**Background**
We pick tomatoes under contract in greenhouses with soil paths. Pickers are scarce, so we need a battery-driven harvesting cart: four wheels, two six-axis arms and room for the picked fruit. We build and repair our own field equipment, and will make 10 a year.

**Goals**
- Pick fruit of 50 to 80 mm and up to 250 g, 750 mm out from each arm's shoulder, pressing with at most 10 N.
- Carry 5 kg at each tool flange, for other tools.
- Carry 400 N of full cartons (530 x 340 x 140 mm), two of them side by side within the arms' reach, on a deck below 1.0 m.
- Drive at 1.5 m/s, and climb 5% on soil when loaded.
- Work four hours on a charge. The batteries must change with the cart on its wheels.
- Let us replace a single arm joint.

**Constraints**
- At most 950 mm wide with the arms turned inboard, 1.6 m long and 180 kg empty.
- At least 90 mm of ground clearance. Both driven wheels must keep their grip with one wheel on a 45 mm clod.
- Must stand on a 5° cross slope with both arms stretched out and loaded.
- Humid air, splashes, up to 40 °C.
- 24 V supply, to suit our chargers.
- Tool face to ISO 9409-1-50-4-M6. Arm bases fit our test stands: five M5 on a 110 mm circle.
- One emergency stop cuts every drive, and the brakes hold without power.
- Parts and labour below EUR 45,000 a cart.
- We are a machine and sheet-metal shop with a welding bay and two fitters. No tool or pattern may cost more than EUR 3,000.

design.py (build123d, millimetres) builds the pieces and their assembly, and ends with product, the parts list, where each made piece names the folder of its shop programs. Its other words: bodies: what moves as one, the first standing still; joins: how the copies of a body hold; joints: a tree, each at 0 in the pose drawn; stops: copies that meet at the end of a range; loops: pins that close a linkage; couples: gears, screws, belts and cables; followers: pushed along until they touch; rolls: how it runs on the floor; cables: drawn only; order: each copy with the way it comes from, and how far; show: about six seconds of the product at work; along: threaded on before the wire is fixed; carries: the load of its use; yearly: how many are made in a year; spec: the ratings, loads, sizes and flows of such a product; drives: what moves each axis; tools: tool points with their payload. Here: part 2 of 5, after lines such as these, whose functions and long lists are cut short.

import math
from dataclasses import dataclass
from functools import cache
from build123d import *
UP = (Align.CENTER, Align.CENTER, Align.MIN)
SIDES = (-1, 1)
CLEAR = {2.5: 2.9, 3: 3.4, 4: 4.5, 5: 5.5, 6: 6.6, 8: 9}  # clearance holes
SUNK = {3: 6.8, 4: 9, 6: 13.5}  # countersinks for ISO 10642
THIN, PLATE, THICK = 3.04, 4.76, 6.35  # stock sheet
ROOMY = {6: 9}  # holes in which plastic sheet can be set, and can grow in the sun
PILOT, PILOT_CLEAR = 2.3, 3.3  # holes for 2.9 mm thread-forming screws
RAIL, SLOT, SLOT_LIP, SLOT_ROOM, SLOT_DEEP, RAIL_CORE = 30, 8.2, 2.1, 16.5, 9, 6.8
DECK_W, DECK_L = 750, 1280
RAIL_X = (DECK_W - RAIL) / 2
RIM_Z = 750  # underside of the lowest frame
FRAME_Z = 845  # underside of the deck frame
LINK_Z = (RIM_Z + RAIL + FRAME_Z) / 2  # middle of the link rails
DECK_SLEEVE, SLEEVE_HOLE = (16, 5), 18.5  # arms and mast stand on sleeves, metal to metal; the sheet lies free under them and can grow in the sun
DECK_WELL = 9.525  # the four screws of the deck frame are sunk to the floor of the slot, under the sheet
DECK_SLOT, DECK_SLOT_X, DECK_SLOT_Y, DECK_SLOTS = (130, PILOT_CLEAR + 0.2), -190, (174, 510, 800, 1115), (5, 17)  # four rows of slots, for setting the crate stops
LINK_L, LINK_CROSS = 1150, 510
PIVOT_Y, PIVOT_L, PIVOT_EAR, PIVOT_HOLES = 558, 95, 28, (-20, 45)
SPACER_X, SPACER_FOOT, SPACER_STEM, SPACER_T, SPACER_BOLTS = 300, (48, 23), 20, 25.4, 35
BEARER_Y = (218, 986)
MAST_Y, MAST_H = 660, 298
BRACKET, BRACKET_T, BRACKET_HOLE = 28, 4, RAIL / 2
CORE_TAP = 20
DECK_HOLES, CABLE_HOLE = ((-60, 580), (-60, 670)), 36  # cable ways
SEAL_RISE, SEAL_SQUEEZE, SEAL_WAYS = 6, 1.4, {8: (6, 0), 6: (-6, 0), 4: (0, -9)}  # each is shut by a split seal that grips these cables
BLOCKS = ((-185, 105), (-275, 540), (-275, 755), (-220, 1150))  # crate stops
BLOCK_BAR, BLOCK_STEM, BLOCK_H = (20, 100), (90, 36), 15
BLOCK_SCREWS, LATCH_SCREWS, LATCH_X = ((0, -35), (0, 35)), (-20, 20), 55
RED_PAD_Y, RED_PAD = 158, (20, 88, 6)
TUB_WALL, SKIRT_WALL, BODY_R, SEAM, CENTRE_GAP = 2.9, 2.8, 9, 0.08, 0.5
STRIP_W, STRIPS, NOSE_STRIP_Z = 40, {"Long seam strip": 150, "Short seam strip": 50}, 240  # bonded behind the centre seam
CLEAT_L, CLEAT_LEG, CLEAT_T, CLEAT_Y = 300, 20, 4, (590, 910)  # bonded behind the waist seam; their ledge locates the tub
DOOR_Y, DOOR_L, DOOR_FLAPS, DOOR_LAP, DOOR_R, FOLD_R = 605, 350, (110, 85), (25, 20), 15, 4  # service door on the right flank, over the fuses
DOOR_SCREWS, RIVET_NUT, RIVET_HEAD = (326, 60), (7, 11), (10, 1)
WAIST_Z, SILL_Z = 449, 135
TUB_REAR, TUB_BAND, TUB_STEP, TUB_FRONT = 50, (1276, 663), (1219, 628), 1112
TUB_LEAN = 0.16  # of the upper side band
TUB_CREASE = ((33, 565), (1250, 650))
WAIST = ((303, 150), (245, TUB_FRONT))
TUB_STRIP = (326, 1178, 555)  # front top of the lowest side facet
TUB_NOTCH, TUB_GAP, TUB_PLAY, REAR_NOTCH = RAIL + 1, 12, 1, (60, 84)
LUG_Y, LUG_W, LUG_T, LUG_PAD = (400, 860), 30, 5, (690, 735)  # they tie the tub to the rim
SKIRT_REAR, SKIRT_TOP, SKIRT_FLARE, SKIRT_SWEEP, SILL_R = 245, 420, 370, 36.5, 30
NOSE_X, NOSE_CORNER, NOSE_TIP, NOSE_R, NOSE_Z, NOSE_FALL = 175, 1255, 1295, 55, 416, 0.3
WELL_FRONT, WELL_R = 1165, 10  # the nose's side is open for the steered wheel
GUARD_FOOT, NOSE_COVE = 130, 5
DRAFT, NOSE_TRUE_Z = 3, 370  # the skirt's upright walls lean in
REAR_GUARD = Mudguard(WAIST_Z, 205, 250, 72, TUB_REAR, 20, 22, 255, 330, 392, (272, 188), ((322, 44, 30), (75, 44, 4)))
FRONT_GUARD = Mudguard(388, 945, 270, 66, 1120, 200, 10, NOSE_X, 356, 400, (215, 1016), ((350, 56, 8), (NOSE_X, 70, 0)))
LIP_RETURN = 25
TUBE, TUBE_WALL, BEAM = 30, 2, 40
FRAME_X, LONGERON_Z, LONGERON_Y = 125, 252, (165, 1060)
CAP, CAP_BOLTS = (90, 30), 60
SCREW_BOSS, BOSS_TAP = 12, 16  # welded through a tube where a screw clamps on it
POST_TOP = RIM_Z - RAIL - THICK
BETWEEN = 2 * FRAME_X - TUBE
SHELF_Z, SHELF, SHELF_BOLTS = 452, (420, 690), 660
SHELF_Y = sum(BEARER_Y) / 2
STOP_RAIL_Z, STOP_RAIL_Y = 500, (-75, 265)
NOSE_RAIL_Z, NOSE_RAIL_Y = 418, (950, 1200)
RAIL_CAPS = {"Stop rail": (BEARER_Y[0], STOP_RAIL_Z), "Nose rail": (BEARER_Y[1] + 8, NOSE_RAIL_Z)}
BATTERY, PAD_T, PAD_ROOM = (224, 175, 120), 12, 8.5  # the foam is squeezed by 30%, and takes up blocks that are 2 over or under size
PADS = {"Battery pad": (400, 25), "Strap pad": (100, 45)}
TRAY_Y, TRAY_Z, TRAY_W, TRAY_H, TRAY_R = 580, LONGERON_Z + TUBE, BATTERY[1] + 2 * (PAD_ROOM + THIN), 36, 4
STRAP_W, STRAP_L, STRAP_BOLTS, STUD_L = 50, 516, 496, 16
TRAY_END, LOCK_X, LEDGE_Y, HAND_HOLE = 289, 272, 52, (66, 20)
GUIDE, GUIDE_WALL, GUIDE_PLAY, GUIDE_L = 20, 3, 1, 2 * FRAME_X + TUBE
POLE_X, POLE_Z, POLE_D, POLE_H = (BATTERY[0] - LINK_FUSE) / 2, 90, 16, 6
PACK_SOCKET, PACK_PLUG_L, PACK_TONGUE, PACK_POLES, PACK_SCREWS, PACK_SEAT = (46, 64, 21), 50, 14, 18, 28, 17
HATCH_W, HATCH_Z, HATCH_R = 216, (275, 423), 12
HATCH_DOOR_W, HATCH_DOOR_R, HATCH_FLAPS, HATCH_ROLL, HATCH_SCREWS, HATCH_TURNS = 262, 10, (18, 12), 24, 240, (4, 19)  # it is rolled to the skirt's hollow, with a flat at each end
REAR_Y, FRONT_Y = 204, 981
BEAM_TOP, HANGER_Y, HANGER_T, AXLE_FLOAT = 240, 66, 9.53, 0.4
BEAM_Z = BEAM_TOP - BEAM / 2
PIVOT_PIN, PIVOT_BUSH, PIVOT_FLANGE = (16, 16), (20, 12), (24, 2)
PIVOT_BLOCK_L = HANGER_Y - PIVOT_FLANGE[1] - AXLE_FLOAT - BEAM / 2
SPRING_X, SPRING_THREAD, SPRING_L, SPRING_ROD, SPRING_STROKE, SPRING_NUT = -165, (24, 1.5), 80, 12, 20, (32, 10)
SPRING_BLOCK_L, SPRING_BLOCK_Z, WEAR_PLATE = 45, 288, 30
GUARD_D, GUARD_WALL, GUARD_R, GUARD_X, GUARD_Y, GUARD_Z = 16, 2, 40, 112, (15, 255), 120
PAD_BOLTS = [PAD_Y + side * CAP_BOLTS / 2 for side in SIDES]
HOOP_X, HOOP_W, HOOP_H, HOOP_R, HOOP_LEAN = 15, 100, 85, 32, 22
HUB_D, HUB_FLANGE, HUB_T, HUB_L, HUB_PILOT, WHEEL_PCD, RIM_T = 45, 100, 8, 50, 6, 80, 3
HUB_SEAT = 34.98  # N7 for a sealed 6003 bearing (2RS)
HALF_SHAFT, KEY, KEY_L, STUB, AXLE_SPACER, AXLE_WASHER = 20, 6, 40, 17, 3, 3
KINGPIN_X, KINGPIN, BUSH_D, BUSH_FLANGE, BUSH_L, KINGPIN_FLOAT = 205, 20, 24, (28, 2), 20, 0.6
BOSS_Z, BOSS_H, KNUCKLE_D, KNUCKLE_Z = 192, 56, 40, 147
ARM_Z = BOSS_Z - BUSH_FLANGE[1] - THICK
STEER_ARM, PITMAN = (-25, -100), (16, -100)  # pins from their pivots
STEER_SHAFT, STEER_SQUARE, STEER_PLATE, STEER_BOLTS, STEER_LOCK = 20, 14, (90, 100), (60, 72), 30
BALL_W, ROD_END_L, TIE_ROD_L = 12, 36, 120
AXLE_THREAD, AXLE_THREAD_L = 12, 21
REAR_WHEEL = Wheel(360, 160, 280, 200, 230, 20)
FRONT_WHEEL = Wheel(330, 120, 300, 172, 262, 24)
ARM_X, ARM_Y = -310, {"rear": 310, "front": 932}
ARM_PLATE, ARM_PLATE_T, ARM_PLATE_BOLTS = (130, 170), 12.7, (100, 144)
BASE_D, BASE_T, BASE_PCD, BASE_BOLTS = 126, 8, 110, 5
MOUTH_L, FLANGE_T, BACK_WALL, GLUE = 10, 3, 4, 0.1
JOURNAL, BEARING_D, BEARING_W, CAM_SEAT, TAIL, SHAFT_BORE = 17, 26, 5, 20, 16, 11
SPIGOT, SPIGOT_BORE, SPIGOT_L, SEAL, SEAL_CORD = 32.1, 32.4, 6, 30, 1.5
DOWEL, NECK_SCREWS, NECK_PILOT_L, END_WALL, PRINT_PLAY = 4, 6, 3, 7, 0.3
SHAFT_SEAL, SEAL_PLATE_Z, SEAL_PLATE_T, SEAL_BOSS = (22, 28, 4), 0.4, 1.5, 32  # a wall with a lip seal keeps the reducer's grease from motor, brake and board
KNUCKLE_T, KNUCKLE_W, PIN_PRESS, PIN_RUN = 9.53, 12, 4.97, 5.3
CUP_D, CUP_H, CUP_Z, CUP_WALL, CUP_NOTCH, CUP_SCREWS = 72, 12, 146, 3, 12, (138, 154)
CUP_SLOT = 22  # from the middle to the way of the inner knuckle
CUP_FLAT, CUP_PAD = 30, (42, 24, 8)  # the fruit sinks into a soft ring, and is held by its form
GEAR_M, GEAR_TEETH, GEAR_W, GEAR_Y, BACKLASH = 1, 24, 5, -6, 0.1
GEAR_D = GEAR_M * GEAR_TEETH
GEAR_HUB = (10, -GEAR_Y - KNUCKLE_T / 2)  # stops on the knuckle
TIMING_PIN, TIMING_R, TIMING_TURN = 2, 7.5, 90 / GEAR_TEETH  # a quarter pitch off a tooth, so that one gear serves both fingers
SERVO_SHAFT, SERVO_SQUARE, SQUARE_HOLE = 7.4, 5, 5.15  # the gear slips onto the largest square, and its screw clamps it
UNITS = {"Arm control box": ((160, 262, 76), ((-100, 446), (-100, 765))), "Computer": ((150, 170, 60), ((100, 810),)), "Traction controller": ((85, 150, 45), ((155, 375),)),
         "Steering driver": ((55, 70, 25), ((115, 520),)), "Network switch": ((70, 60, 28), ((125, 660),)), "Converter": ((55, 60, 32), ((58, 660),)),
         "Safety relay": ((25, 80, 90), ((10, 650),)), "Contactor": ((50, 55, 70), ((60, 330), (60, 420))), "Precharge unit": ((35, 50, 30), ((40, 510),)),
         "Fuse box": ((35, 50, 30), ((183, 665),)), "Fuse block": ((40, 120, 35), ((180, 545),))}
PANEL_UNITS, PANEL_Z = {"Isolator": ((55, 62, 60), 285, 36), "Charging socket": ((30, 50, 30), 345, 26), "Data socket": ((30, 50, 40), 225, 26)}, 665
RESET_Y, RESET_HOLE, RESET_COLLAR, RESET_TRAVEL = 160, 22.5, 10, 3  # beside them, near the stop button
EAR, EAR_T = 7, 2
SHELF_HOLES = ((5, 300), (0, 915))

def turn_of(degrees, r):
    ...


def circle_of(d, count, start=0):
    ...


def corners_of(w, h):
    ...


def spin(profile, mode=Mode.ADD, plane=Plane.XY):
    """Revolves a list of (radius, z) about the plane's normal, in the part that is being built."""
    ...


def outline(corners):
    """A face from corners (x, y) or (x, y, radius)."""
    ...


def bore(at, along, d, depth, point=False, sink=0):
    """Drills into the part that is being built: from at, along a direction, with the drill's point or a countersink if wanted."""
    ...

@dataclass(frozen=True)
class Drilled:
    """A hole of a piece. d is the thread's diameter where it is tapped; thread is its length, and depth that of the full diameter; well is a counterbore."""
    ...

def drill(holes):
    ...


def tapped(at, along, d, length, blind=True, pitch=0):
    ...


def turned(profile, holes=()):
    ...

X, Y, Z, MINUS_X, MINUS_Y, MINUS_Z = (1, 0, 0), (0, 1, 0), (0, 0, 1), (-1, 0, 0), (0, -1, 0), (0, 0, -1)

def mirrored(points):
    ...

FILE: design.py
def make_fruit_cup():
    """A shallow dish with a flat back on z = 0."""
    flat, rim = CUP_FLAT / 2, CUP_D / 2
    with BuildPart() as cup:
        with BuildSketch(Plane.XZ):
            with BuildLine():
                Polyline((CUP_PAD[0] / 2, CUP_WALL), (0, CUP_WALL), (0, 0), (flat, 0))
                TangentArc((flat, 0), (rim, CUP_H - 2), tangent=(1, 0))
                Polyline((rim, CUP_H - 2), (rim, CUP_H), (rim - 2, CUP_H))
                TangentArc((CUP_PAD[0] / 2, CUP_WALL), (rim - 2, CUP_H), tangent=(1, 0))
            make_face()
        revolve(axis=Axis.Z)
        with Locations(*((z - CUP_Z, 0, CUP_WALL) for z in CUP_SCREWS)):
            Hole(PILOT_CLEAR / 2)
        with Locations((rim, 0)):
            Cylinder(CUP_NOTCH / 2, 3 * CUP_H, mode=Mode.SUBTRACT)  # for the stalk
        with Locations((-CUP_SLOT, 0)):
            Box(rim, KNUCKLE_T + 1.5, 3 * CUP_H, align=(Align.MAX, Align.CENTER, Align.CENTER), mode=Mode.SUBTRACT)
    return cup.part


def cup_pad_plan():
    with BuildSketch() as flat:
        Circle(CUP_PAD[0] / 2)
        Circle(CUP_PAD[1] / 2, mode=Mode.SUBTRACT)
    return flat.sketch.face(), CUP_PAD[2], []


def gear_holes():
    return [Drilled((*turn_of(TIMING_TURN, TIMING_R), GEAR_W), MINUS_Z, TIMING_PIN + 0.02, GEAR_W, reamed=True)]


def make_gripper_gear(square=False):
    """Involute teeth at 20 degrees; a tooth stands on +x. It is pressed on a pin, or sits on the servo's square."""
    pitch, angle = GEAR_D / 2, math.radians(20)
    base, tip, root = pitch * math.cos(angle), pitch + GEAR_M, pitch - 1.25 * GEAR_M
    involute = lambda r: math.tan(a := math.acos(min(base / r, 1))) - a
    half = lambda r: math.degrees((math.pi * GEAR_M / 2 - BACKLASH) / GEAR_D + involute(pitch) - involute(r))
    with BuildPart() as gear:
        with BuildSketch():
            with BuildLine():
                for k in range(GEAR_TEETH):
                    at = lambda r, side, turn=360 * k / GEAR_TEETH: turn_of(turn + side * half(r), r)
                    for side in SIDES:
                        Line(at(root, side), at(base, side))
                        ThreePointArc(at(base, side), at(pitch, side), at(tip, side))
                    RadiusArc(at(tip, -1), at(tip, 1), -tip)
                    RadiusArc(at(root, 1), at(root, -1, 360 * (k + 1) / GEAR_TEETH), -root)
            make_face()
            if square:
                Rectangle(SQUARE_HOLE, SQUARE_HOLE, mode=Mode.SUBTRACT)
            else:
                Circle(PIN_PRESS / 2, mode=Mode.SUBTRACT)
        extrude(amount=GEAR_W)
        if not square:
            spin(ring_profile(PIN_PRESS, GEAR_HUB[0], -GEAR_HUB[1], 0))
            drill(gear_holes())
    return gear.part

# ---- Plates, each lying on z = 0: outline with its cut holes, thickness, drilled holes


def cut_plate(face, thickness, holes=()):
    with BuildPart() as plate:
        extrude(face, thickness, dir=Z)
        drill(holes)
    return plate.part


def panel(w, h, r, holes=()):
    with BuildSketch() as flat:
        RectangleRounded(w, h, r)
        for x, y, d in holes:
            with Locations((x, y)):
                Circle(d / 2, mode=Mode.SUBTRACT)
    return flat.sketch.face()


def spacer_places():
    return [(side * SPACER_X, y) for side in SIDES for y in (RAIL / 2, DECK_L - RAIL / 2)]


def mast_feet():
    return [(RAIL_X, MAST_Y + side * (RAIL / 2 + BRACKET_HOLE)) for side in SIDES]


def sleeve_places():
    return [*((ARM_X + x, y0 + y) for y0 in ARM_Y.values() for x, y in corners_of(*ARM_PLATE_BOLTS)), *mast_feet()]


def deck_plan():
    """A crate stop's screw has a hole of its own where no slot takes it."""
    (length, wide), (count, pitch) = DECK_SLOT, DECK_SLOTS
    with BuildSketch() as flat:
        RectangleRounded(DECK_W, DECK_L, 2, align=(Align.CENTER, Align.MIN))
        for places, d in ((sleeve_places(), SLEEVE_HOLE), (DECK_HOLES, CABLE_HOLE)):
            with Locations(*places):
                Circle(d / 2, mode=Mode.SUBTRACT)
        with Locations(*((DECK_SLOT_X, y) for y in DECK_SLOT_Y)), GridLocations(0, pitch, 1, count):
            SlotOverall(length, wide, mode=Mode.SUBTRACT)
        with Locations(*(p for x0, y0 in BLOCKS for x, y in BLOCK_SCREWS if flat.face().is_inside(p := (x0 + x, y0 + y)))):
            Circle(wide / 2, mode=Mode.SUBTRACT)
    return flat.sketch.face(), PLATE, []


def deck_sleeve_profile():
    return ring_profile(CLEAR[6], DECK_SLEEVE[0], 0, DECK_SLEEVE[1])


def make_deck_sleeve():
    return turned(deck_sleeve_profile())


def arm_plate_plan():
    return panel(*ARM_PLATE, 8), ARM_PLATE_T, [*(Drilled((*p, ARM_PLATE_T), MINUS_Z, CLEAR[6], ARM_PLATE_T, sink=SUNK[6]) for p in corners_of(*ARM_PLATE_BOLTS)),
                                               *(tapped((*p, ARM_PLATE_T), MINUS_Z, 5, ARM_PLATE_T, blind=False) for p in circle_of(BASE_PCD, BASE_BOLTS, 180))]


def pivot_plate_plan():
    rise = LINK_Z - RIM_Z - RAIL / 2
    with BuildSketch() as flat:
        with Locations((sum(PIVOT_HOLES) / 2, 0)):
            RectangleRounded(PIVOT_L, RAIL, 2)
        SlotCenterPoint((0, rise / 2), (0, rise), PIVOT_EAR)
        with Locations((0, rise), *((x, 0) for x in PIVOT_HOLES)):
            Circle(CLEAR[6] / 2, mode=Mode.SUBTRACT)
    return flat.sketch.face(), THIN, []


SPACER_H = FRAME_Z - RIM_Z - RAIL


def spacer_holes():
    return [tapped((0, 0, SPACER_H), MINUS_Z, 5, 18), *(Drilled((side * SPACER_BOLTS / 2, 0, SPACER_FOOT[1]), MINUS_Z, CLEAR[6], SPACER_FOOT[1]) for side in SIDES)]


def make_deck_spacer():
    with BuildPart() as spacer:
        Box(SPACER_FOOT[0], SPACER_T, SPACER_FOOT[1], align=UP)
        Box(SPACER_STEM, SPACER_T, SPACER_H, align=UP)
        drill(spacer_holes())
    return spacer.part


def cap_plan():
    return panel(*CAP, 3, [(side * CAP_BOLTS / 2, 0, CLEAR[6]) for side in SIDES]), PLATE, []


def tapped_cap_plan():
    return panel(*CAP, 3), THICK, [tapped((side * CAP_BOLTS / 2, 0, THICK), MINUS_Z, 6, THICK, blind=False) for side in SIDES]


def hanger_plan():
    """It hangs between the longerons, and dips under the steering motor. The origin is the pivot."""
    half, top, low = BETWEEN / 2, LONGERON_Z + TUBE - BEAM_Z, LONGERON_Z - BEAM_Z
    corners = [(30, -BEAM / 2, 30), (half, low - 10), (half, top), (half - 25, top, 10), (half - 55, BEAM / 2, 15)]
    return outline(mirrored(corners)), HANGER_T, [Drilled((0, 0, HANGER_T), MINUS_Z, PIVOT_BUSH[0], HANGER_T, reamed=True)]


def steering_plate_plan():
    return panel(*STEER_PLATE, 5, [(0, 0, STEER_SHAFT + 4), *((*p, CLEAR[6]) for p in corners_of(*STEER_BOLTS))]), PLATE, []


def steering_arm_plan():
    with BuildSketch() as flat:
        add(outline([(16, 0), (-16, 0), (-11, -math.hypot(*STEER_ARM)), (11, -math.hypot(*STEER_ARM))]))
        Circle(KNUCKLE_D / 2 - 3)
        with Locations((0, -math.hypot(*STEER_ARM))):
            Circle(12)
            Circle(8.2 / 2, mode=Mode.SUBTRACT)
        Circle(KINGPIN / 2 + 0.1, mode=Mode.SUBTRACT)
    return flat.sketch.face(), THICK, []


def pitman_plan():
    x, y = PITMAN
    with BuildSketch() as flat:
        add(outline([(15, 16, 14), (-15, 16, 14), (-x - 13, y - 12, 11), (x + 13, y - 12, 11)]))
        with Locations((x, y), (-x, y)):
            Circle(8.2 / 2, mode=Mode.SUBTRACT)
        Rectangle(STEER_SQUARE + 0.2, STEER_SQUARE + 0.2, mode=Mode.SUBTRACT)  # takes the torque
    return flat.sketch.face(), THICK, []


def pad_plan(name):
    return panel(*PADS[name], 4), PAD_T, []


STRAP_SPAN, STRAP_H = BATTERY[0] + PAD_ROOM, BATTERY[2] + PAD_ROOM  # inside, from the middle and from its feet


def strap_holes():
    return [*(Drilled((side * STRAP_BOLTS / 2, 0, 0), Z, CLEAR[6], THIN) for side in SIDES),
            *(tapped((STRAP_SPAN + THIN, 0, POLE_Z + (side * PACK_SCREWS - PACK_POLES) / 2), MINUS_X, 5, THIN, blind=False) for side in SIDES)]


def make_battery_strap():
    """A hat over both batteries; its feet lie on z = 0, and its outer leg carries the pack's socket."""
    outside, wide = STRAP_SPAN + THIN, TRAY_R + THIN
    under = mirrored([(STRAP_L / 2, 0), (STRAP_SPAN, 0, wide), (STRAP_SPAN, STRAP_H, TRAY_R)])
    over = mirrored([(STRAP_L / 2, THIN), (outside, THIN, TRAY_R), (outside, STRAP_H + THIN, wide)])
    with BuildPart() as strap:
        extrude(Plane.XZ * outline([*under, *reversed(over)]), STRAP_W / 2, both=True)
        drill(strap_holes())
    return strap.part


def unit_screws(name):
    (w, length, h), places = UNITS[name]
    return [(x, y + side * (length / 2 + EAR)) for x, y in places for side in SIDES]


def shelf_plan():
    holes = [*((x, y, CLEAR[6]) for x, y in corners_of(2 * FRAME_X, SHELF_BOLTS)), *((x, y - SHELF_Y, CABLE_HOLE) for x, y in SHELF_HOLES)]
    return panel(*SHELF, 10, holes), PLATE, [tapped((x, y - SHELF_Y, PLATE), MINUS_Z, 4, PLATE, blind=False) for name in UNITS for x, y in unit_screws(name)]


def tray_holes():
    """The strap's two studs are clinched in flush with the underside; two screws lock the drawer."""
    return [*(Drilled((side * STRAP_BOLTS / 2, 0, THIN), MINUS_Z, 6, THIN) for side in SIDES), *(Drilled((LOCK_X, side * LEDGE_Y, THIN), MINUS_Z, CLEAR[6], THIN) for side in SIDES)]


def hand_hole():
    with BuildSketch() as hole:
        with Locations((LOCK_X, 0)):
            SlotOverall(*HAND_HOLE, rotation=90)
    return hole.sketch.face()


def make_battery_tray():
    """A trough with a hand hole at its outer end: it is drawn out with both batteries in it."""
    half = TRAY_W / 2
    section = [(half - THIN, THIN, TRAY_R), (half - THIN, TRAY_H), (half, TRAY_H), (half, 0, TRAY_R + THIN)]
    with BuildPart() as tray:
        extrude(Plane.YZ.offset(-STRAP_L / 2) * outline(mirrored(section)), STRAP_L / 2 + TRAY_END, dir=X)
        extrude(hand_hole(), THIN, mode=Mode.SUBTRACT)
        drill(tray_holes())
    return tray.part


def wear_plate_plan():
    return panel(WEAR_PLATE, WEAR_PLATE, 3), PLATE, []

# ---- Sawn lengths along z, from z = 0: section, length, holes


def rail_section():
    """Outline of the 30 x 30 profile with its four slots."""
    h, room = RAIL / 2, SLOT_ROOM / 2
    slot = [(h - 1.5, h), (SLOT / 2, h), (SLOT / 2, h - SLOT_LIP), (room, h - SLOT_LIP), (room, h - 4.6), (room + 4.6 - SLOT_DEEP, h - SLOT_DEEP)]
    return [(round(x * c - y * s, 3), round(x * s + y * c, 3)) for c, s in circle_of(2, 4) for x, y in mirrored(slot)]


def across(z, d, axis, size=RAIL, at=0, well=()):
    return Drilled((size / 2, at, z), (-1, 0, 0), d, size) if axis == "x" else Drilled((at, size / 2, z), (0, -1, 0), d, size, well=well)


def core_ends(length, count=2):
    return [Drilled((0, 0, z), way, 8, CORE_TAP + 4, CORE_TAP) for z, way in ((0, Z), (length, MINUS_Z))[:count]]


INSIDE_W, INSIDE_L = DECK_W - 2 * RAIL, DECK_L - 2 * RAIL
DECK_CROSS_Y = [y + side * ARM_PLATE_BOLTS[1] / 2 for y in ARM_Y.values() for side in SIDES]
END_KEYHOLES = [across(DECK_W / 2 + side * RAIL_X, CLEAR[6], "x") for side in SIDES]
BEARER_BOLTS = [side * FRAME_X + end * CAP_BOLTS / 2 for side in SIDES for end in SIDES]
RAILS = {"End rail": (DECK_W, END_KEYHOLES),
         "Bearer": (DECK_W, [*END_KEYHOLES, *(across(DECK_W / 2 + x, CLEAR[6], "x") for x in BEARER_BOLTS)]),
         "Deck end rail": (DECK_W, [*END_KEYHOLES, *(across(DECK_W / 2 + side * SPACER_X, CLEAR[5], "y", well=(DECK_WELL, SLOT_DEEP)) for side in SIDES)]),
         "Rim side rail": (INSIDE_L, core_ends(INSIDE_L)),
         "Deck side rail": (INSIDE_L, [*core_ends(INSIDE_L), *(across(y - RAIL, CLEAR[6], "x") for y in DECK_CROSS_Y)]),
         "Link rail": (LINK_L, [across(LINK_L / 2 + side * LINK_CROSS, CLEAR[6], "x") for side in SIDES]),
         "Cross rail": (INSIDE_W, core_ends(INSIDE_W)),
         "Mast": (MAST_H, []),
         **{name: (end - start, [across(y + side * CAP_BOLTS / 2 - start, CLEAR[6], "y") for side in SIDES])
            for (name, (y, _)), (start, end) in zip(RAIL_CAPS.items(), (STOP_RAIL_Y, NOSE_RAIL_Y))}}


def make_rail(name):
    length, holes = RAILS[name]
    with BuildPart() as rail:
        with BuildSketch():
            add(outline(rail_section()))
            Circle(RAIL_CORE / 2, mode=Mode.SUBTRACT)
        extrude(amount=length)
        drill(holes)
    return rail.part


def outrigger(guard):
    length = 2 * guard.bolt[0] + 36
    return TUBE, length, [across(length / 2 + side * guard.bolt[0], SCREW_BOSS + 0.2, "y") for side in SIDES]


def inner_bolt(z, d, head):
    """A screw that bears on the inside of the tube's lower wall, and the way for its head through the upper one."""
    return across(z, CLEAR[d], "y", TUBE), Drilled((0, -TUBE / 2, z), Y, head, TUBE_WALL + 1)


SHELF_TUBE_L, BEAM_L = BEARER_Y[1] - BEARER_Y[0] - TUBE, 2 * KINGPIN_X - BEAM
TUBES = {"Longeron": (TUBE, LONGERON_Y[1] - LONGERON_Y[0], [hole for y in PAD_BOLTS for hole in inner_bolt(REAR_Y + y - LONGERON_Y[0], 8, 14)]),
         "Battery ledge": (TUBE, TRAY_END - GUIDE_L / 2, [across(LOCK_X - GUIDE_L / 2, SCREW_BOSS + 0.2, "y")]),
         "Post": (TUBE, POST_TOP - LONGERON_Z - TUBE, []), "Cross tube": (TUBE, BETWEEN, []),
         "Shelf tube": (TUBE, SHELF_TUBE_L, [across(SHELF_TUBE_L / 2 + side * SHELF_BOLTS / 2, SCREW_BOSS + 0.2, "y") for side in SIDES]),
         "Rear outrigger": outrigger(REAR_GUARD), "Front outrigger": outrigger(FRONT_GUARD), "Axle beam": (BEAM, BEAM_L, [across(BEAM_L / 2, STEER_SHAFT + 4, "y", BEAM)])}


def make_tube(name):
    size, length, holes = TUBES[name]
    with BuildPart() as tube:
        with BuildSketch():
            RectangleRounded(size, size, TUBE_WALL + 1)
            RectangleRounded(size - 2 * TUBE_WALL, size - 2 * TUBE_WALL, 1, mode=Mode.SUBTRACT)
        extrude(amount=length)
        drill(holes)
    return tube.part


def make_battery_guide():
    with BuildPart() as guide:
        extrude(outline([(0, 0), (GUIDE, 0), (GUIDE, GUIDE_WALL), (GUIDE_WALL, GUIDE_WALL), (GUIDE_WALL, GUIDE), (0, GUIDE)]), GUIDE_L)
    return guide.part


def spring_block_holes():
    return [tapped((0, BEAM / 2, -SPRING_X - FRAME_X - TUBE / 2), MINUS_Y, SPRING_THREAD[0], BEAM, False, SPRING_THREAD[1])]


def make_spring_block():
    """z = 0 is welded to the post."""
    with BuildPart() as block:
        Box(BEAM, BEAM, SPRING_BLOCK_L, align=UP)
        drill(spring_block_holes())
    return block.part


def screw_boss_holes():
    return [tapped((0, 0, 0), MINUS_Z, 6, BOSS_TAP)]


def make_screw_boss():
    return turned(ring_profile(0, SCREW_BOSS, -TUBE, 0), screw_boss_holes())


def kingpin_block_holes():
    return [Drilled((0, 0, BOSS_H), MINUS_Z, BUSH_D, BOSS_H, reamed=True)]  # H7


def make_kingpin_block():
    with BuildPart() as block:
        Box(BEAM, BEAM, BOSS_H, align=UP)
        drill(kingpin_block_holes())
    return block.part


def pivot_block_holes():
    return [tapped((0, 0, PIVOT_BLOCK_L), MINUS_Z, AXLE_THREAD, 22)]


def make_pivot_block():
    with BuildPart() as block:
        Box(BEAM, BEAM, PIVOT_BLOCK_L, align=UP)
        drill(pivot_block_holes())
    return block.part

# ---- Axles


def thread_end(z):
    """Relief and M12 thread beyond a shoulder at z."""
    r = AXLE_THREAD / 2
    return [(r - 1.3, z), (r - 1.3, z + 3), (r, z + 3), (r, z + AXLE_THREAD_L - 1.2), (r - 1.2, z + AXLE_THREAD_L), (0, z + AXLE_THREAD_L)]


KINGPIN_TOP = BOSS_Z + BOSS_H + BUSH_FLANGE[1] + KINGPIN_FLOAT
STUB_SHOULDER = FRONT_WHEEL.hub_x - KINGPIN_X
STUB_TOP = STUB_SHOULDER + HUB_L + HUB_PILOT + AXLE_SPACER - 0.5

def kingpin_profile():
    head, pin = KNUCKLE_D / 2, KINGPIN / 2 - 0.025
    return [(0, KNUCKLE_Z), (head - 1, KNUCKLE_Z), (head, KNUCKLE_Z + 1), (head, ARM_Z), (pin, ARM_Z), (pin, KINGPIN_TOP - 0.5), (pin - 0.5, KINGPIN_TOP), *thread_end(KINGPIN_TOP)]


def kingpin_holes():
    return [Drilled((KNUCKLE_D / 2, 0, FRONT_WHEEL.d / 2), (-1, 0, 0), STUB, KNUCKLE_D)]


def make_kingpin():
    return turned(kingpin_profile(), kingpin_holes())


def stub_axle_profile():
    r, tail = STUB / 2 - 0.005, 2 - KNUCKLE_D / 2
    return [(0, tail), (r - 0.8, tail), (r, tail + 0.8), (r, KNUCKLE_D / 2), (11, KNUCKLE_D / 2), (11, STUB_SHOULDER), (r, STUB_SHOULDER), (r, STUB_TOP - 0.5), (r - 0.5, STUB_TOP), *thread_end(STUB_TOP)]


def make_stub_axle():
    return turned(stub_axle_profile())


def hub_profile(driven):
    """The driven hub is keyed on its half shaft; the front one has a seat for a 6003 bearing at each end."""
    top, r, flange = HUB_L + HUB_PILOT, HUB_D / 2, HUB_FLANGE / 2
    shaft, seat = HALF_SHAFT / 2 + 0.01, HUB_SEAT / 2
    inside = [(shaft + 0.5, 0), (shaft, 0.5), (shaft, top - 0.5), (shaft + 0.5, top)] if driven else [
        (seat + 0.4, 0), (seat, 0.4), (seat, 10), (seat - 2, 10), (seat - 2, top - 10), (seat, top - 10), (seat, top - 0.4), (seat + 0.4, top)]
    return [(r - 0.8, top), (r, top - 0.8), (r, HUB_L), (flange - 0.5, HUB_L), (flange, HUB_L - 0.5), (flange, HUB_L - HUB_T), (r + 2, HUB_L - HUB_T), (r, HUB_L - HUB_T - 2), (r, 0.8), (r - 0.8, 0), *inside]


def hub_holes():
    return [tapped((x, y, HUB_L), MINUS_Z, 8, HUB_T, blind=False) for x, y in circle_of(WHEEL_PCD, 3, 60)]


KEYWAY = HALF_SHAFT / 2 + 2.8  # DIN 6885


def make_hub(driven):
    with BuildPart() as hub:
        spin(hub_profile(driven))
        drill(hub_holes())
        if driven:
            Box(KEYWAY, KEY + 0.02, HUB_L + HUB_PILOT, align=(Align.MIN, Align.CENTER, Align.MIN), mode=Mode.SUBTRACT)
    return hub.part


SLEEVE, SLEEVE_L = (22, 2), HUB_L + HUB_PILOT - 20


def ring_profile(inner, outer, low, high):
    return [(inner / 2, low), (outer / 2, low), (outer / 2, high), (inner / 2, high)]


def make_sleeve(length):
    return turned(ring_profile(SLEEVE[0] - 2 * SLEEVE[1], SLEEVE[0], 0, length))


def bent_u(width, depth, radius):
    """Guard tube bent to a U in the xy plane: its back lies on the x axis and its legs point to +y."""
    with BuildPart() as tube:
        with BuildLine() as path:
            FilletPolyline((-width / 2, depth), (-width / 2, 0), (width / 2, 0), (width / 2, depth), radius=radius)
        with BuildSketch(Plane((-width / 2, depth, 0), z_dir=(0, -1, 0))):
            Circle(GUARD_D / 2)
            Circle(GUARD_D / 2 - GUARD_WALL, mode=Mode.SUBTRACT)
        sweep(path=path.line)
    return tube.part


def make_motor_guard():
    return bent_u(2 * GUARD_X, GUARD_Y[1] - GUARD_Y[0], GUARD_R)


def make_guard_hoop():
    return bent_u(HOOP_W, HOOP_H - GUARD_D / 2, HOOP_R)

# ---- Body


def facet(a, b, c, inset):
    """The plane through three points of the right flank, moved in by inset."""
    normal = (Vector(b) - Vector(a)).cross(Vector(c) - Vector(a)).normalized()
    normal *= math.copysign(1, normal.X)
    return Plane(Vector(a) - normal * inset, z_dir=normal)


def beyond(a, b, z):
    return a[0] + (b[0] - a[0]) * (z - a[1]) / (b[1] - a[1]), z


def flank(y, z):
    """A point of the tub's upper side band."""
    return DECK_W / 2 - TUB_LEAN * (RIM_Z - z), y, z


def flank_facets(inset):
    """The three flats of the right flank, from the rim down."""
    waist = [(*p, WAIST_Z) for p in WAIST]
    return [facet(*points, inset) for points in ((flank(0, RIM_Z), flank(DECK_L, RIM_Z), flank(0, WAIST_Z)), (*(flank(*p) for p in TUB_CREASE), waist[0]), (*waist, TUB_STRIP))]


@cache
def tub_form(inset):
    """The right half of the tub as a solid, inset from its outside and running on past rim, waist and seam."""
    rear, front = ((0, RIM_Z), (TUB_REAR, WAIST_Z)), ((DECK_L, RIM_Z), TUB_BAND)
    side = outline([beyond(*rear, RIM_Z + 25), beyond(*rear, WAIST_Z - 25), beyond(TUB_STEP, (TUB_FRONT, WAIST_Z), WAIST_Z - 25), TUB_STEP, TUB_BAND, beyond(*front, RIM_Z + 25)])
    with BuildPart() as form:
        extrude(Plane.YZ.offset(-20) * Face(side.outer_wire().offset_2d(-inset, Kind.INTERSECTION) if inset else side.outer_wire()), DECK_W, dir=(1, 0, 0))
        for plane in flank_facets(inset):
            split(bisect_by=plane, keep=Keep.BOTTOM)
        ends = [f for f in form.faces() if abs(f.normal_at().Z) > 0.999 or f.normal_at().X < -0.999]
        sharp = [e for e in form.edges() if not any(e.is_same(o) for f in ends for o in f.edges())]
        corners = [e for e in sharp if (e @ 0.5).Y < TUB_REAR + 20 or (e @ 0.5).Y > TUB_FRONT - 30 and (abs((e % 0.5).X) < 0.99 or (e @ 0.5).Z > TUB_BAND[1] - 10)]
        fillet(corners, BODY_R - inset)
    return form.part


def trim(low, high, mode=Mode.INTERSECT):
    add(Solid.make_box(*(b - a for a, b in zip(low, high)), Plane(low)), mode=mode)


def bearer_notch():
    """What the bearers take out of the tub's rim, seen from the side."""
    (rear, front), half, low, gap = BEARER_Y, RAIL / 2 + 3, RIM_Z - TUB_NOTCH, RIM_Z - TUB_GAP
    return [(rear - half - BRACKET, RIM_Z + 9), (rear - half - BRACKET, low), (rear + half, low), (rear + half, gap), (front - half, gap), (front - half, low), (front + half, low), (front + half, RIM_Z + 9)]


def flap_frames(fold):
    """The hollow faces of a folded sheet's two flaps; each starts at the bend and runs along its y."""
    return Location(), Pos(0, 0, -FOLD_R) * Rot(fold, 0, 0) * Pos(0, 0, FOLD_R) * Rot(0, 0, 180)


def make_folded(length, flaps, fold, corner, holes):
    """A sheet that is bent once, hot, along x."""
    with BuildPart() as sheet:
        revolve(Plane.XZ * Pos(0, THIN / 2) * Face.make_rect(length, THIN), Axis((0, 0, -FOLD_R), X), fold)
        for frame, reach in zip(flap_frames(fold), flaps):
            extrude(frame * outline(mirrored([(length / 2, 0), (length / 2, reach, corner)])), THIN, dir=Plane(frame).z_dir)
            for x, y in holes:
                bore((frame * Pos(x, y)).position, Plane(frame).z_dir, CLEAR[5], THIN)
    return sheet.part


def astride(point, one, other, gap):
    """Place and fold of a folded sheet on a ridge through point, whose two faces have these normals."""
    fold = one.get_angle(other)
    return Plane(point, one.cross(other), one).location * Pos(0, (FOLD_R - gap) * math.tan(math.radians(fold / 2)), gap), fold


DOOR, DOOR_FOLD = astride(flank(*reversed(beyond(*(p[::-1] for p in TUB_CREASE), DOOR_Y))), *(plane.z_dir for plane in flank_facets(0)[:2]), RIVET_HEAD[1])
DOOR_HOLES = [(side * DOOR_SCREWS[0] / 2, DOOR_SCREWS[1]) for side in SIDES]
DOOR_NUTS = [DOOR * frame * Pos(x, y, -RIVET_HEAD[1]) for frame in flap_frames(DOOR_FOLD) for x, y in DOOR_HOLES]


def door_opening():
    """Its corners (y, z, radius), seen from the side."""
    corners = [(DOOR * frame * Pos(side * (DOOR_L / 2 - DOOR_LAP[0]), reach - DOOR_LAP[1])).position for frame, reach in zip(flap_frames(DOOR_FOLD), DOOR_FLAPS) for side in SIDES]
    return [(round(p.Y), round(p.Z), DOOR_R) for p in corners]


def flank_seat(y):
    """On the inside of the flank; z points into the tub, and y up."""
    inward = -flank_facets(0)[0].z_dir
    return Plane(Vector(flank(y, PANEL_Z)) + inward * TUB_WALL, MINUS_Y, inward).location


def panel_seat(name):
    return flank_seat(PANEL_UNITS[name][1])


RESET = flank_seat(RESET_Y) * Pos(0, 0, -TUB_WALL) * Rot(180, 0, 0)


def panel_unit_holes(name):
    return [tapped((0, side * (PANEL_UNITS[name][0][1] / 2 - 6), 0), Z, 4, 11) for side in SIDES]


def panel_screws(name):
    return [panel_seat(name) * Pos(h.at) * Pos(0, 0, -TUB_WALL) * Rot(180, 0, 0) for h in panel_unit_holes(name)]


def wall_hole(spot, d, wall):
    return Drilled(tuple(round(v, 3) for v in spot.position), tuple(round(-v, 5) for v in Plane(spot).z_dir), d, wall + 0.5)


def flank_holes():
    spots = [*((spot, RIVET_NUT[0]) for spot in DOOR_NUTS), *((spot, CLEAR[4]) for name in PANEL_UNITS for spot in panel_screws(name)), (RESET, RESET_HOLE)]
    return [wall_hole(spot, d, TUB_WALL) for spot, d in spots]


def make_tub_half(side):
    with BuildPart() as tub:
        add(tub_form(0))
        trim((CENTRE_GAP, -50, WAIST_Z + SEAM), (DECK_W, 2 * DECK_L, RIM_Z - TUB_PLAY))
        add(tub_form(TUB_WALL), mode=Mode.SUBTRACT)
        extrude(Plane.YZ.offset(DECK_W / 2 - 40) * outline(bearer_notch()), 50, dir=X, mode=Mode.SUBTRACT)
        trim((-1, 0, WAIST_Z - 1), (REAR_NOTCH[0], 2 * TUB_REAR, WAIST_Z + REAR_NOTCH[1]), Mode.SUBTRACT)  # for the stop rail
        if side < 0:
            mirror(tub.part, Plane.YZ, mode=Mode.REPLACE)
        else:
            with BuildSketch(Plane.YZ.offset(DECK_W / 2)):
                add(outline(door_opening()))
                for _, y, d in PANEL_UNITS.values():
                    with Locations((y, PANEL_Z)):
                        Circle(d / 2)
            extrude(amount=-DECK_W / 4, mode=Mode.SUBTRACT)
            drill(flank_holes())
    return tub.part


def seam_strip_plan(name):
    return panel(STRIP_W, STRIPS[name], 3), THIN, []


def seam_strips():
    """Name and place of the flat strips, and whether they lie in the tub: one on each flat that the centre seam crosses."""
    flats = ((("Long", (TUB_REAR, WAIST_Z), (0, RIM_Z), 0.62), ("Short", (DECK_L, RIM_Z), TUB_BAND, 0.5), ("Short", TUB_BAND, TUB_STEP, 0.5), ("Long", TUB_STEP, (TUB_FRONT, WAIST_Z), 0.5)),
             (("Long", (TUB_FRONT, NOSE_Z), (NOSE_TIP, NOSE_Z - NOSE_FALL * (NOSE_TIP - TUB_FRONT)), 0.5),))
    for in_tub, wall, rows in zip((True, False), (TUB_WALL, SKIRT_WALL), flats):
        for size, start, end, share in rows:
            a, b = Vector(0, *start), Vector(0, *end)
            yield f"{size} seam strip", Plane(a + (b - a) * share, X, (b - a).cross(Vector(X))).location * Pos(0, 0, wall + GLUE), in_tub


def nose_strip():
    """Place and fold of the strip inside the nose's ridge."""
    sweep, lean = math.atan2(NOSE_TIP - NOSE_CORNER, NOSE_X), math.radians(DRAFT)
    faces = [Vector(side * math.sin(sweep) * math.cos(lean), math.cos(sweep) * math.cos(lean), math.sin(lean)) for side in SIDES]
    tip = NOSE_TIP + ((NOSE_TRUE_Z - NOSE_STRIP_Z) * math.tan(lean) - SKIRT_WALL) / math.cos(sweep)
    return astride((0, tip, NOSE_STRIP_Z), *faces, -THIN - GLUE)


def folded_plan(name):
    """Length, flaps, fold, corner radius, and the holes of each flap."""
    return (DOOR_L, DOOR_FLAPS, DOOR_FOLD, DOOR_R, DOOR_HOLES) if name == "Service door" else (STRIPS["Long seam strip"], (STRIP_W / 2,) * 2, nose_strip()[1], 3, ())


def make_waist_cleat():
    """x points out of the body, from the waist's outer edge, and z up."""
    lean, draft = math.asin(-flank_facets(0)[2].z_dir.Z), math.radians(DRAFT)
    tub = lambda z: z * math.tan(lean) - (TUB_WALL + GLUE) / math.cos(lean)
    skirt = lambda z: -z * math.tan(draft) - (SKIRT_WALL + GLUE) / math.cos(draft)
    section = [(tub(CLEAT_LEG), CLEAT_LEG), (tub(0), 0), (skirt(0), 0), (skirt(-CLEAT_LEG), -CLEAT_LEG), (skirt(-CLEAT_LEG) - CLEAT_T, -CLEAT_LEG), (tub(0) - CLEAT_T, 0, 6),
               (tub(CLEAT_LEG) - CLEAT_T, CLEAT_LEG)]
    with BuildPart() as cleat:
        extrude(Plane.XZ * outline(section), CLEAT_L / 2, both=True)
    return cleat.part


def make_tub_lug():
    """Its pad is bonded inside the tub's upper band; its upright is screwed to the inner face of the rim, through a slot."""
    wall = lambda z: DECK_W / 2 - TUB_LEAN * (RIM_Z - z) - (TUB_WALL + GLUE) * math.hypot(1, TUB_LEAN)
    (low, high), face = LUG_PAD, DECK_W / 2 - RAIL
    with BuildPart() as lug:
        extrude(Plane.XZ * outline([(face, RIM_Z + RAIL), (face, RIM_Z - LUG_T, 3), (wall(high), high), (wall(low), low), (wall(low) - LUG_T, low), (face - LUG_T, high, 10), (face - LUG_T, RIM_Z + RAIL)]), LUG_W / 2, both=True)
        with BuildSketch(Plane.YZ.offset(face)):
            with Locations((0, RIM_Z + RAIL / 2)):
                SlotOverall(ROOMY[6] + 2, ROOMY[6])
        extrude(amount=-LUG_T, mode=Mode.SUBTRACT)
    return lug.part


def skirt_section(y):
    """Square to the waist at y: x points out of the right flank, and y up it."""
    (x0, y0), (x1, y1) = WAIST
    upright = Plane((*beyond(*WAIST, y), WAIST_Z), x_dir=(y1 - y0, x0 - x1, 0), z_dir=(x0 - x1, y0 - y1, 0))
    return Plane(upright.location * Rot(0, 0, DRAFT) * Pos(0, -WAIST_Z))


@cache
def skirt_form(inset):
    """The right half of the lower body as a solid: a hollow flank that flares to the sill, and the nose."""
    frame, lean = skirt_section(WAIST[0][1]), math.tan(math.radians(DRAFT))
    c, s = turn_of(SKIRT_SWEEP, 1)
    flare, sill = SKIRT_FLARE + inset, SILL_R - inset
    with BuildPart() as side:
        with BuildSketch(frame):
            with BuildLine():
                Polyline((-inset, SKIRT_TOP), (-inset, WAIST_Z + 40), (-DECK_W / 2, WAIST_Z + 40), (-DECK_W / 2, SILL_Z - 40))
                hollow = TangentArc((-inset, SKIRT_TOP), (SKIRT_FLARE - flare * c, SKIRT_TOP - flare * s), tangent=(0, -1))
                knee = Vector(SKIRT_FLARE - SKIRT_FLARE * c, SKIRT_TOP - SKIRT_FLARE * s) + Vector(s, -c) * 15 - Vector(c, s) * SILL_R
                Line(hollow @ 1, knee + Vector(c, s) * sill)
                TangentArc(knee + Vector(c, s) * sill, knee + Vector(sill, 0), tangent=(s, -c))
                Polyline(knee + Vector(sill, 0), (knee.X + sill, SILL_Z - 40), (-DECK_W / 2, SILL_Z - 40))
            make_face()
        extrude(amount=-DECK_L)
        trim((-20, 0, SILL_Z - 20), (DECK_W, 2 * DECK_L, WAIST_Z + 20))
        for y, way in ((SKIRT_REAR - 25, -1), (TUB_FRONT - inset, 1)):
            split(bisect_by=Plane((0, y, WAIST_Z), z_dir=(0, way, lean)), keep=Keep.BOTTOM)
        fillet([e for e in side.faces().sort_by(Axis.Y)[-1].edges() if (e @ 0.5).X > NOSE_X], BODY_R - inset)
    plan = outline([(-60, beyond((NOSE_CORNER, NOSE_X), (NOSE_TIP, 0), -60)[0]), (NOSE_X, NOSE_CORNER, NOSE_R), (NOSE_X, TUB_FRONT - 40), (-60, TUB_FRONT - 40)])
    top = Plane((0, TUB_FRONT, NOSE_Z), z_dir=(0, NOSE_FALL, 1)).offset(-inset)
    with BuildPart() as nose:
        foot = plan.outer_wire().offset_2d((NOSE_TRUE_Z - SILL_Z + 20) * lean - inset, Kind.INTERSECTION)
        extrude(Pos(0, 0, SILL_Z - 20) * Face(foot), WAIST_Z, dir=Z, taper=DRAFT)
        split(bisect_by=top, keep=Keep.BOTTOM)
        fillet([e for e in nose.faces().sort_by(Axis.Z)[-1].edges() if (e @ 0.5).X > 0 and (e @ 0.5).Y > TUB_FRONT], BODY_R - inset)
        split(bisect_by=Plane.YZ.offset(-15), keep=Keep.TOP)
    with BuildPart() as form:
        add([side.part, nose.part])
        root = [e for e in form.edges() if abs((e @ 0.5).Y - TUB_FRONT) < 22 and 0 < (e @ 0.5).X < NOSE_X + 16 and SILL_Z < (e @ 0.5).Z < NOSE_Z + 5 and abs((e % 0.5).Y) < 0.6]
        fillet(root, NOSE_COVE + inset)
    return form.part


def arch_line(g):
    """Corners (y, z, radius) of a mudguard's upper face, from below its foot to its flat top."""
    c, s = turn_of(g.arch, 1)
    corner = g.arch_y + g.way * g.arch_r * math.tan(math.radians(g.arch / 2))
    low = SILL_Z - 30
    return [(corner + g.way * (g.top - low) * c / s, low, 0), (corner, g.top, g.arch_r)]


def wheel_arches():
    """What the rear and the front wheel take out of the skirt, seen from the side."""
    g = FRONT_GUARD
    corner = g.drop_y + g.drop_r * math.tan(math.radians(g.drop / 2))
    end = WELL_FRONT + WELL_R
    front = [*arch_line(g), (corner, g.top, g.drop_r), (end, g.top - (end - corner) * math.tan(math.radians(g.drop)), WELL_R), (end, SILL_Z - 30, 0)]
    return [*arch_line(REAR_GUARD), (TUB_REAR, REAR_GUARD.top, 0), (TUB_REAR, SILL_Z - 30, 0)], front


NOSE_NOTCH = (RAIL / 2 + 1, NOSE_RAIL_Z - 0.5)
HATCH_BEND = SKIRT_FLARE - RIVET_HEAD[1]
HATCH_DOOR = skirt_section(TRAY_Y).location * Plane((RIVET_HEAD[1], SKIRT_TOP, 0), MINUS_Z, X).location


def round_hatch(turn):
    """On the back of the battery door, so many degrees down its roll."""
    return Pos(0, 0, HATCH_BEND) * Rot(-turn, 0, 0) * Pos(0, 0, -HATCH_BEND)


HATCH_HOLES = [round_hatch(turn) * Pos(side * HATCH_SCREWS / 2, 0) for turn in HATCH_TURNS for side in SIDES]
HATCH_NUTS = [HATCH_DOOR * spot * Pos(0, 0, -RIVET_HEAD[1]) for spot in HATCH_HOLES]


def make_battery_door():
    half = HATCH_DOOR_W / 2
    with BuildPart() as door:
        revolve(Plane.XZ * Pos(0, THIN / 2) * Face.make_rect(HATCH_DOOR_W, THIN), Axis((0, 0, HATCH_BEND), MINUS_X), HATCH_ROLL)
        for frame, reach in zip((Location(), round_hatch(HATCH_ROLL) * Rot(0, 0, 180)), HATCH_FLAPS):
            extrude(frame * outline(mirrored([(half, 0), (half, reach, HATCH_DOOR_R)])), THIN, dir=Plane(frame).z_dir)
        for spot in HATCH_HOLES:
            bore(spot.position, Plane(spot).z_dir, CLEAR[5], THIN + 0.1)
    return door.part


def hatch_opening():
    """Its corners (y, z, radius), seen from the side."""
    return [(TRAY_Y + y, z, HATCH_R) for y, z in mirrored([(HATCH_W / 2, z) for z in HATCH_Z])]


def hatch_holes():
    return [wall_hole(spot, RIVET_NUT[0], SKIRT_WALL) for spot in HATCH_NUTS]


def make_skirt_half(side):
    with BuildPart() as skirt:
        add(skirt_form(0))
        trim((CENTRE_GAP, SKIRT_REAR, SILL_Z), (DECK_W, 2 * DECK_L, WAIST_Z - SEAM))
        add(skirt_form(SKIRT_WALL), mode=Mode.SUBTRACT)
        for arch in wheel_arches():
            extrude(Plane.YZ.offset(NOSE_X - 8) * outline(arch), DECK_W, dir=(1, 0, 0), mode=Mode.SUBTRACT)
        trim((-1, TUB_FRONT - 20, NOSE_NOTCH[1]), (NOSE_NOTCH[0], TUB_FRONT + 20, WAIST_Z + 1), Mode.SUBTRACT)  # for the nose rail
        if side < 0:
            mirror(skirt.part, Plane.YZ, mode=Mode.REPLACE)
        else:
            extrude(Plane.YZ.offset(NOSE_X) * outline(hatch_opening()), DECK_W, dir=X, mode=Mode.SUBTRACT)
            drill(hatch_holes())
    return skirt.part


def mudguard_flats(g):
    """Outlines of the leg and the lip, each as (across, distance beyond its bend, radius), and of the top as (x, y, radius)."""
    lip_x = g.lip[-1][0]
    inner = [(g.inner, g.drop_y + LIP_RETURN, 8), (lip_x, g.drop_y + LIP_RETURN, 4)] if lip_x < g.inner else []
    top = [(g.outer, g.drop_y, 0), (g.outer, g.arch_y, 0), (g.inner, g.arch_y, 0), *inner, (lip_x, g.drop_y, 0)]
    return [(g.outer, 0, 0), (g.foot, g.leg, 8), (g.inner, g.leg, 4), (g.inner, 0, 0)], [(g.outer, 0, 0), *g.lip, (lip_x, 0, 0)], top


def make_mudguard(g, side):
    leg, lip, top = mudguard_flats(g)
    with BuildPart() as guard:
        extrude(Pos(0, 0, g.top) * outline(top), PLATE, dir=MINUS_Z)
        for flap, y, r, angle, way in ((leg, g.arch_y, g.arch_r, g.arch, g.way), (lip, g.drop_y, g.drop_r, g.drop, -g.way)):
            hinge = Axis((0, y, g.top - r), (-way, 0, 0))
            revolve(Face(Wire.make_polygon([(flap[0][0], y, g.top), (flap[-1][0], y, g.top), (flap[-1][0], y, g.top - PLATE), (flap[0][0], y, g.top - PLATE)])), hinge, angle)
            flat = Pos(0, y, g.top) * outline([(x, way * along, radius) for x, along, radius in flap])
            add(Solid.extrude(flat, (0, 0, -PLATE)).rotate(hinge, angle))
        bore((*g.bolt, g.top), MINUS_Z, ROOMY[6], PLATE)
        if side < 0:
            mirror(guard.part, Plane.YZ, mode=Mode.REPLACE)
    return guard.part

# ---- Printed fittings of the deck


def make_crate_stop():
    with BuildPart() as block:
        with BuildSketch():
            RectangleRounded(*BLOCK_BAR, 2)
            RectangleRounded(*BLOCK_STEM, 2, align=(Align.MIN, Align.CENTER))
        extrude(amount=BLOCK_H)
        for x, y in BLOCK_SCREWS:
            bore((x, y, 0), Z, PILOT, 10)
        for x in LATCH_SCREWS:
            bore((LATCH_X + x, 0, BLOCK_H), MINUS_Z, PILOT, 10)
    return block.part


def make_red_pad():
    with BuildPart() as pad:
        Box(*RED_PAD, align=UP)
        chamfer(pad.edges().group_by(Axis.Z)[-1], 1.5)
        bore((0, 0, RED_PAD[2]), MINUS_Z, CLEAR[6], RED_PAD[2])
        bore((0, 0, RED_PAD[2]), MINUS_Z, 11, RED_PAD[2] - 3)
    return pad.part

# ---- Standard parts

SCREWS = {"Cap": ("ISO4762", {2.5: (4.5, 2.5), 3: (5.5, 3), 5: (8.5, 5), 6: (10, 6), 8: (13, 8)}), "Button": ("ISO7380", {4: (7.6, 2.2), 5: (9.5, 2.75), 6: (10.5, 3.3), 8: (14, 4.4)}),
          "Countersunk": ("ISO10642", {3: (6.72, 1.86), 4: (8.96, 2.48), 6: (13.44, 3.72)}), "Hexagon": ("ISO4017", {8: (13, 5.3)}), "Tapping": ("TAPPING", {2.9: (5.5, 2.41)})}
# Class 10.9 with zinc flake, tightened to 1.5 N m (M3) and 3 N m (M4): their grip carries the torque of the arm's joints
HIGH_TENSILE = ("Cap screw M3x25", "Countersunk screw M3x8", "Countersunk screw M4x16")
NUTS = {"Lock nut M6": ("ISO7040", 6, 10, 5.2, 7), "Lock nut M8": ("ISO7040", 8, 13, 6.8, 9.2), "Lock nut M12": ("ISO7040", 12, 18, 10.8, 14.4),
        "Thin nut M6": ("ISO4035", 6, 10, 3, 3), "Thin nut M8": ("ISO4035", 8, 13, 4, 4)}
BEARINGS = {6803: (JOURNAL, 19.9, BEARING_D, BEARING_W), 6003: (STUB, 22.8, 35, 10)}
WASHER_T, SEAL_WASHER_T = 1.6, 1


def hexagon(flats, low, high, mode=Mode.ADD):
    extrude(Pos(0, 0, low) * outline(circle_of(flats / math.cos(math.pi / 6), 6)), high - low, dir=Z, mode=mode)


def make_screw(kind, d, length):
    (head, h), r = SCREWS[kind][1][d], d / 2
    dome = [(head / 2, 0), (head / 2, h / 6), (0.45 * head, 0.4 * h), (0.2 * head, h), (0, h)]
    top = {"Cap": [(head / 2, 0), (head / 2, 0.9 * h), (0.45 * head, h), (0, h)], "Countersunk": [(head / 2, 0), (0, 0)], "Hexagon": [(0, 0)]}.get(kind, dome)
    with BuildPart() as screw:
        spin([(0, -length), (0.8 * r, -length), (r, 0.2 * r - length), (r, -h * (kind == "Countersunk")), *top])
        if kind == "Hexagon":
            hexagon(head, 0, h)
        else:
            hexagon(0.62 * d, top[-1][1] - 0.55 * h, top[-1][1], Mode.SUBTRACT)
    return screw.part


def make_nut(name):
    _, d, flats, h, tall = NUTS[name]
    with BuildPart() as nut:
        hexagon(flats, 0, h)
        Cylinder(0.44 * flats, tall, align=UP)
        Hole(d / 2)
    return nut.part


def make_ring(inner, outer, high):
    return turned(ring_profile(inner, outer, 0, high))


def make_bearing_ring(size, outer):
    bore_d, race, d, width = BEARINGS[size]
    r, back = (race + 0.1 * outer) / 2, (d if outer else bore_d) / 2
    return turned([(back, 0), (r, 0), (r, width / 2 - 1), (r - 0.7, width / 2), (r, width / 2 + 1), (r, width), (back, width)])


def make_pin(d, length):
    r, lead = d / 2, d / 10
    return turned([(0, 0), (r - lead, 0), (r, lead), (r, length - lead), (r - lead, length), (0, length)])


SPRING_PIN_L = 16


def make_spring_pin():
    """As it sits in its hole; z = 0 is its head."""
    r, wall, lead = DOWEL / 2, 0.8, 0.75
    with BuildPart() as pin:
        spin([(r - wall, 0), (r - 0.3, 0), (r, -lead), (r, lead - SPRING_PIN_L), (r - 0.3, -SPRING_PIN_L), (r - wall, -SPRING_PIN_L)])
        Box(r, 0.48, SPRING_PIN_L, align=(Align.MIN, Align.CENTER, Align.MAX), mode=Mode.SUBTRACT)
    return pin.part


def make_stud():
    """Its flat head sinks into the sheet and is left out"""
    return turned([(0, 0), (3, 0), (3, STUD_L - 0.6), (2.4, STUD_L), (0, STUD_L)])


def make_shaft_seal():
    """The lip points up, to the grease."""
    lip, case, wide = SHAFT_SEAL[0] / 2, SHAFT_SEAL[1] / 2 + 0.02, SHAFT_SEAL[2]
    return turned([(lip + 0.6, 0), (case - 0.3, 0), (case, 0.5), (case, wide), (case - 0.9, wide), (case - 0.9, 1), (lip + 1.3, 1), (lip + 0.7, wide - 0.5), (lip, wide - 0.7), (lip, wide - 1), (lip + 0.6, 1)])


def make_tie_rod():
    return turned(ring_profile(0, 8, -TIE_ROD_L, 0))


def make_o_ring():
    with BuildPart() as ring:
        Torus((SEAL + SEAL_CORD) / 2, SEAL_CORD / 2)
    return ring.part


def make_hammer_nut():
    """z = 0 is the face of the rail; x lies across the slot."""
    low = -SLOT_LIP - 4.2
    with BuildPart() as nut:
        spin([(3, low), (6.2, low), (8, low + 1.8), (8, -SLOT_LIP), (3.9, -SLOT_LIP), (3.9, -0.5), (3, -0.5)])
        Box(20, 7.85, 20, mode=Mode.INTERSECT)
    return nut.part


def make_angle_bracket():
    """Its legs lie on the xy and the yz plane."""
    with BuildPart() as bracket:
        extrude(Plane.XZ * outline([(0, 0), (BRACKET, 0), (BRACKET, BRACKET_T), (BRACKET_T, BRACKET), (0, BRACKET)]), BRACKET / 2, both=True)
        trim((BRACKET_T, 3 - BRACKET / 2, BRACKET_T), (BRACKET + 1, BRACKET / 2 - 3, BRACKET + 1), Mode.SUBTRACT)
        bore((BRACKET_HOLE, 0, 0), Z, CLEAR[6], BRACKET_T)
        bore((0, 0, BRACKET_HOLE), X, CLEAR[6], BRACKET_T)
    return bracket.part


def make_flanged_bush(pin, d, length, flange):
    """r7 and F7, as sold: in an H7 seat its bore closes to the nominal size."""
    (rim, t), r, inner = flange, d / 2 + 0.015, pin / 2 + 0.015
    return turned([(inner, t), (rim / 2, t), (rim / 2, 0), (r, 0), (r, t - length + 0.5), (r - 0.5, t - length), (inner, t - length)])


SHOULDER_THREAD = 18


def make_shoulder_screw():
    """z = 0 is the end of its shoulder."""
    (d, length), r = PIVOT_PIN, AXLE_THREAD / 2
    with BuildPart() as screw:
        spin([(0, -SHOULDER_THREAD), (r - 1.2, -SHOULDER_THREAD), (r, 1.2 - SHOULDER_THREAD), (r, 0), (d / 2 - 0.02, 0), (d / 2 - 0.02, length), (12, length), (12, length + 10), (11, length + 11), (0, length + 11)])
        hexagon(8, length + 5, length + 11, Mode.SUBTRACT)
    return screw.part


def make_rivet_nut():
    """z = 0 is the face of the sheet. The bulge that it is set to is left out"""
    r, (head, t) = RIVET_NUT[0] / 2 + 0.01, RIVET_HEAD
    return turned([(2.5, t), (head / 2, t), (head / 2, 0), (r, 0), (r, 0.5 - RIVET_NUT[1]), (r - 0.5, -RIVET_NUT[1]), (2.5, -RIVET_NUT[1])])


def make_cable_seal():
    r, top = CABLE_HOLE / 2 + SEAL_SQUEEZE, PLATE + SEAL_RISE
    with BuildPart() as seal:
        spin([(0, -2), (r - 2, -2), (r + 0.5, 0), (r, 0), (r, PLATE), (r + 3, PLATE), (r + 3, PLATE + 2), (r - 3, top), (0, top)])
        for d, (x, y) in SEAL_WAYS.items():
            bore((x, y, -2), Z, d, top + 2)
    return seal.part


def make_grommet():
    r, sheet = CABLE_HOLE / 2, PLATE
    return turned([(r - 2, -2), (r + 2, -2), (r + 3, 0), (r, 0), (r, sheet), (r + 3, sheet), (r + 2, sheet + 2), (r - 2, sheet + 2), (r - 3, sheet), (r - 3, 0)])


def make_tube_plug():
    r, stem, rib = GUARD_D / 2, GUARD_D / 2 - GUARD_WALL - 0.6, GUARD_D / 2 - GUARD_WALL + 0.1
    ribs = [point for z in (-6, -3) for point in ((stem, z), (rib, z + 1), (rib, z + 2), (stem, z + 2))]
    return turned([(0, -6), *ribs, (stem, 0), (r, 0), (r, 1.5), (r - 2, 3), (0, 3)])


def key_shape(play=0):
    """It lies in the half shaft, on the side of +x."""
    with BuildPart() as key:
        with BuildSketch(Plane.YZ.offset(HALF_SHAFT / 2 - 3.5)):
            with Locations((0, REAR_WHEEL.hub_x + HUB_L / 2)):
                SlotOverall(KEY_L + play, KEY, rotation=90)
        extrude(amount=KEY)
    return key.part


def make_rod_end():
    with BuildPart() as eye:
        Cylinder(11, 9)
        spin([(0, 9), (4.2, 9), (6.25, ROD_END_L - 12), (6.25, ROD_END_L - 6), (8, ROD_END_L - 6), (8, ROD_END_L), (4, ROD_END_L), (4, ROD_END_L - 16), (0, ROD_END_L - 16)], plane=Plane.YZ)
        Sphere(7.97, mode=Mode.SUBTRACT)
    return eye.part


def make_rod_end_ball():
    with BuildPart() as ball:
        Sphere(7.94)
        Box(20, 20, BALL_W, mode=Mode.INTERSECT)
        Hole(4)
    return ball.part

# ---- Bought parts of the joints


def race(s, play):
    """The V of the crossed rollers between the reducer's outer ring and its circular spline."""
    r, z = s.spline / 2 + play, (s.ring_top + 6) / 2
    return [(r, z - 3), (r + 3, z), (r, z + 3)]


def make_flexspline(s):
    """The hat with the outer ring of the output bearing."""
    cup, pilot, r = s.teeth_d / 2, s.register / 2, s.spline / 2 + 0.05
    with BuildPart() as hat:
        spin([(cup - 0.7, s.out - 1.2), (cup, s.out - 1.2), (cup, FLANGE_T + 1), (r, FLANGE_T + 1), *race(s, 0.05), (r, s.ring_top), (s.gear / 2, s.ring_top), (s.gear / 2, FLANGE_T),
              (pilot, FLANGE_T), (pilot, FLANGE_T - 1), (pilot - 2, FLANGE_T - 1), (pilot - 2, FLANGE_T), (cup - 0.7, FLANGE_T)])
        for x, y in circle_of(s.pcd, s.bolts):
            bore((x, y, s.ring_top), MINUS_Z, CLEAR[3], s.ring_top)
            bore((x, y, s.ring_top), MINUS_Z, 6.4, 3)
    return hat.part


def circular_spline_holes(s):
    return [tapped((x, y, s.out), MINUS_Z, 3, 6) for x, y in circle_of(s.out_pcd, s.bolts)]


def make_circular_spline(s):
    teeth, r = s.teeth_d / 2 + 0.12, s.spline / 2
    return turned([(teeth, s.out), (r, s.out), *reversed(race(s, 0)), (r, FLANGE_T + 2), (teeth, FLANGE_T + 2)], circular_spline_holes(s))


def make_wave_generator(s):
    return turned(ring_profile(CAM_SEAT, s.teeth_d - 1.5, s.out - 8, s.out - 1.5))


def make_stator(s):
    r, rim, inner, low, high = s.stator / 2, s.stator / 2 - s.rim, s.stator_bore / 2, s.stack_end - s.winding, s.stack_top + s.winding
    return turned([(r, s.stack_end), (r, s.stack_top), (rim, s.stack_top), (rim, high - 1), (rim - 1, high), (inner + 1.5, high), (inner, s.stack_top), (inner, s.stack_end), (inner + 1.5, low),
                   (rim - 1, low), (rim, low + 1), (rim, s.stack_end)])
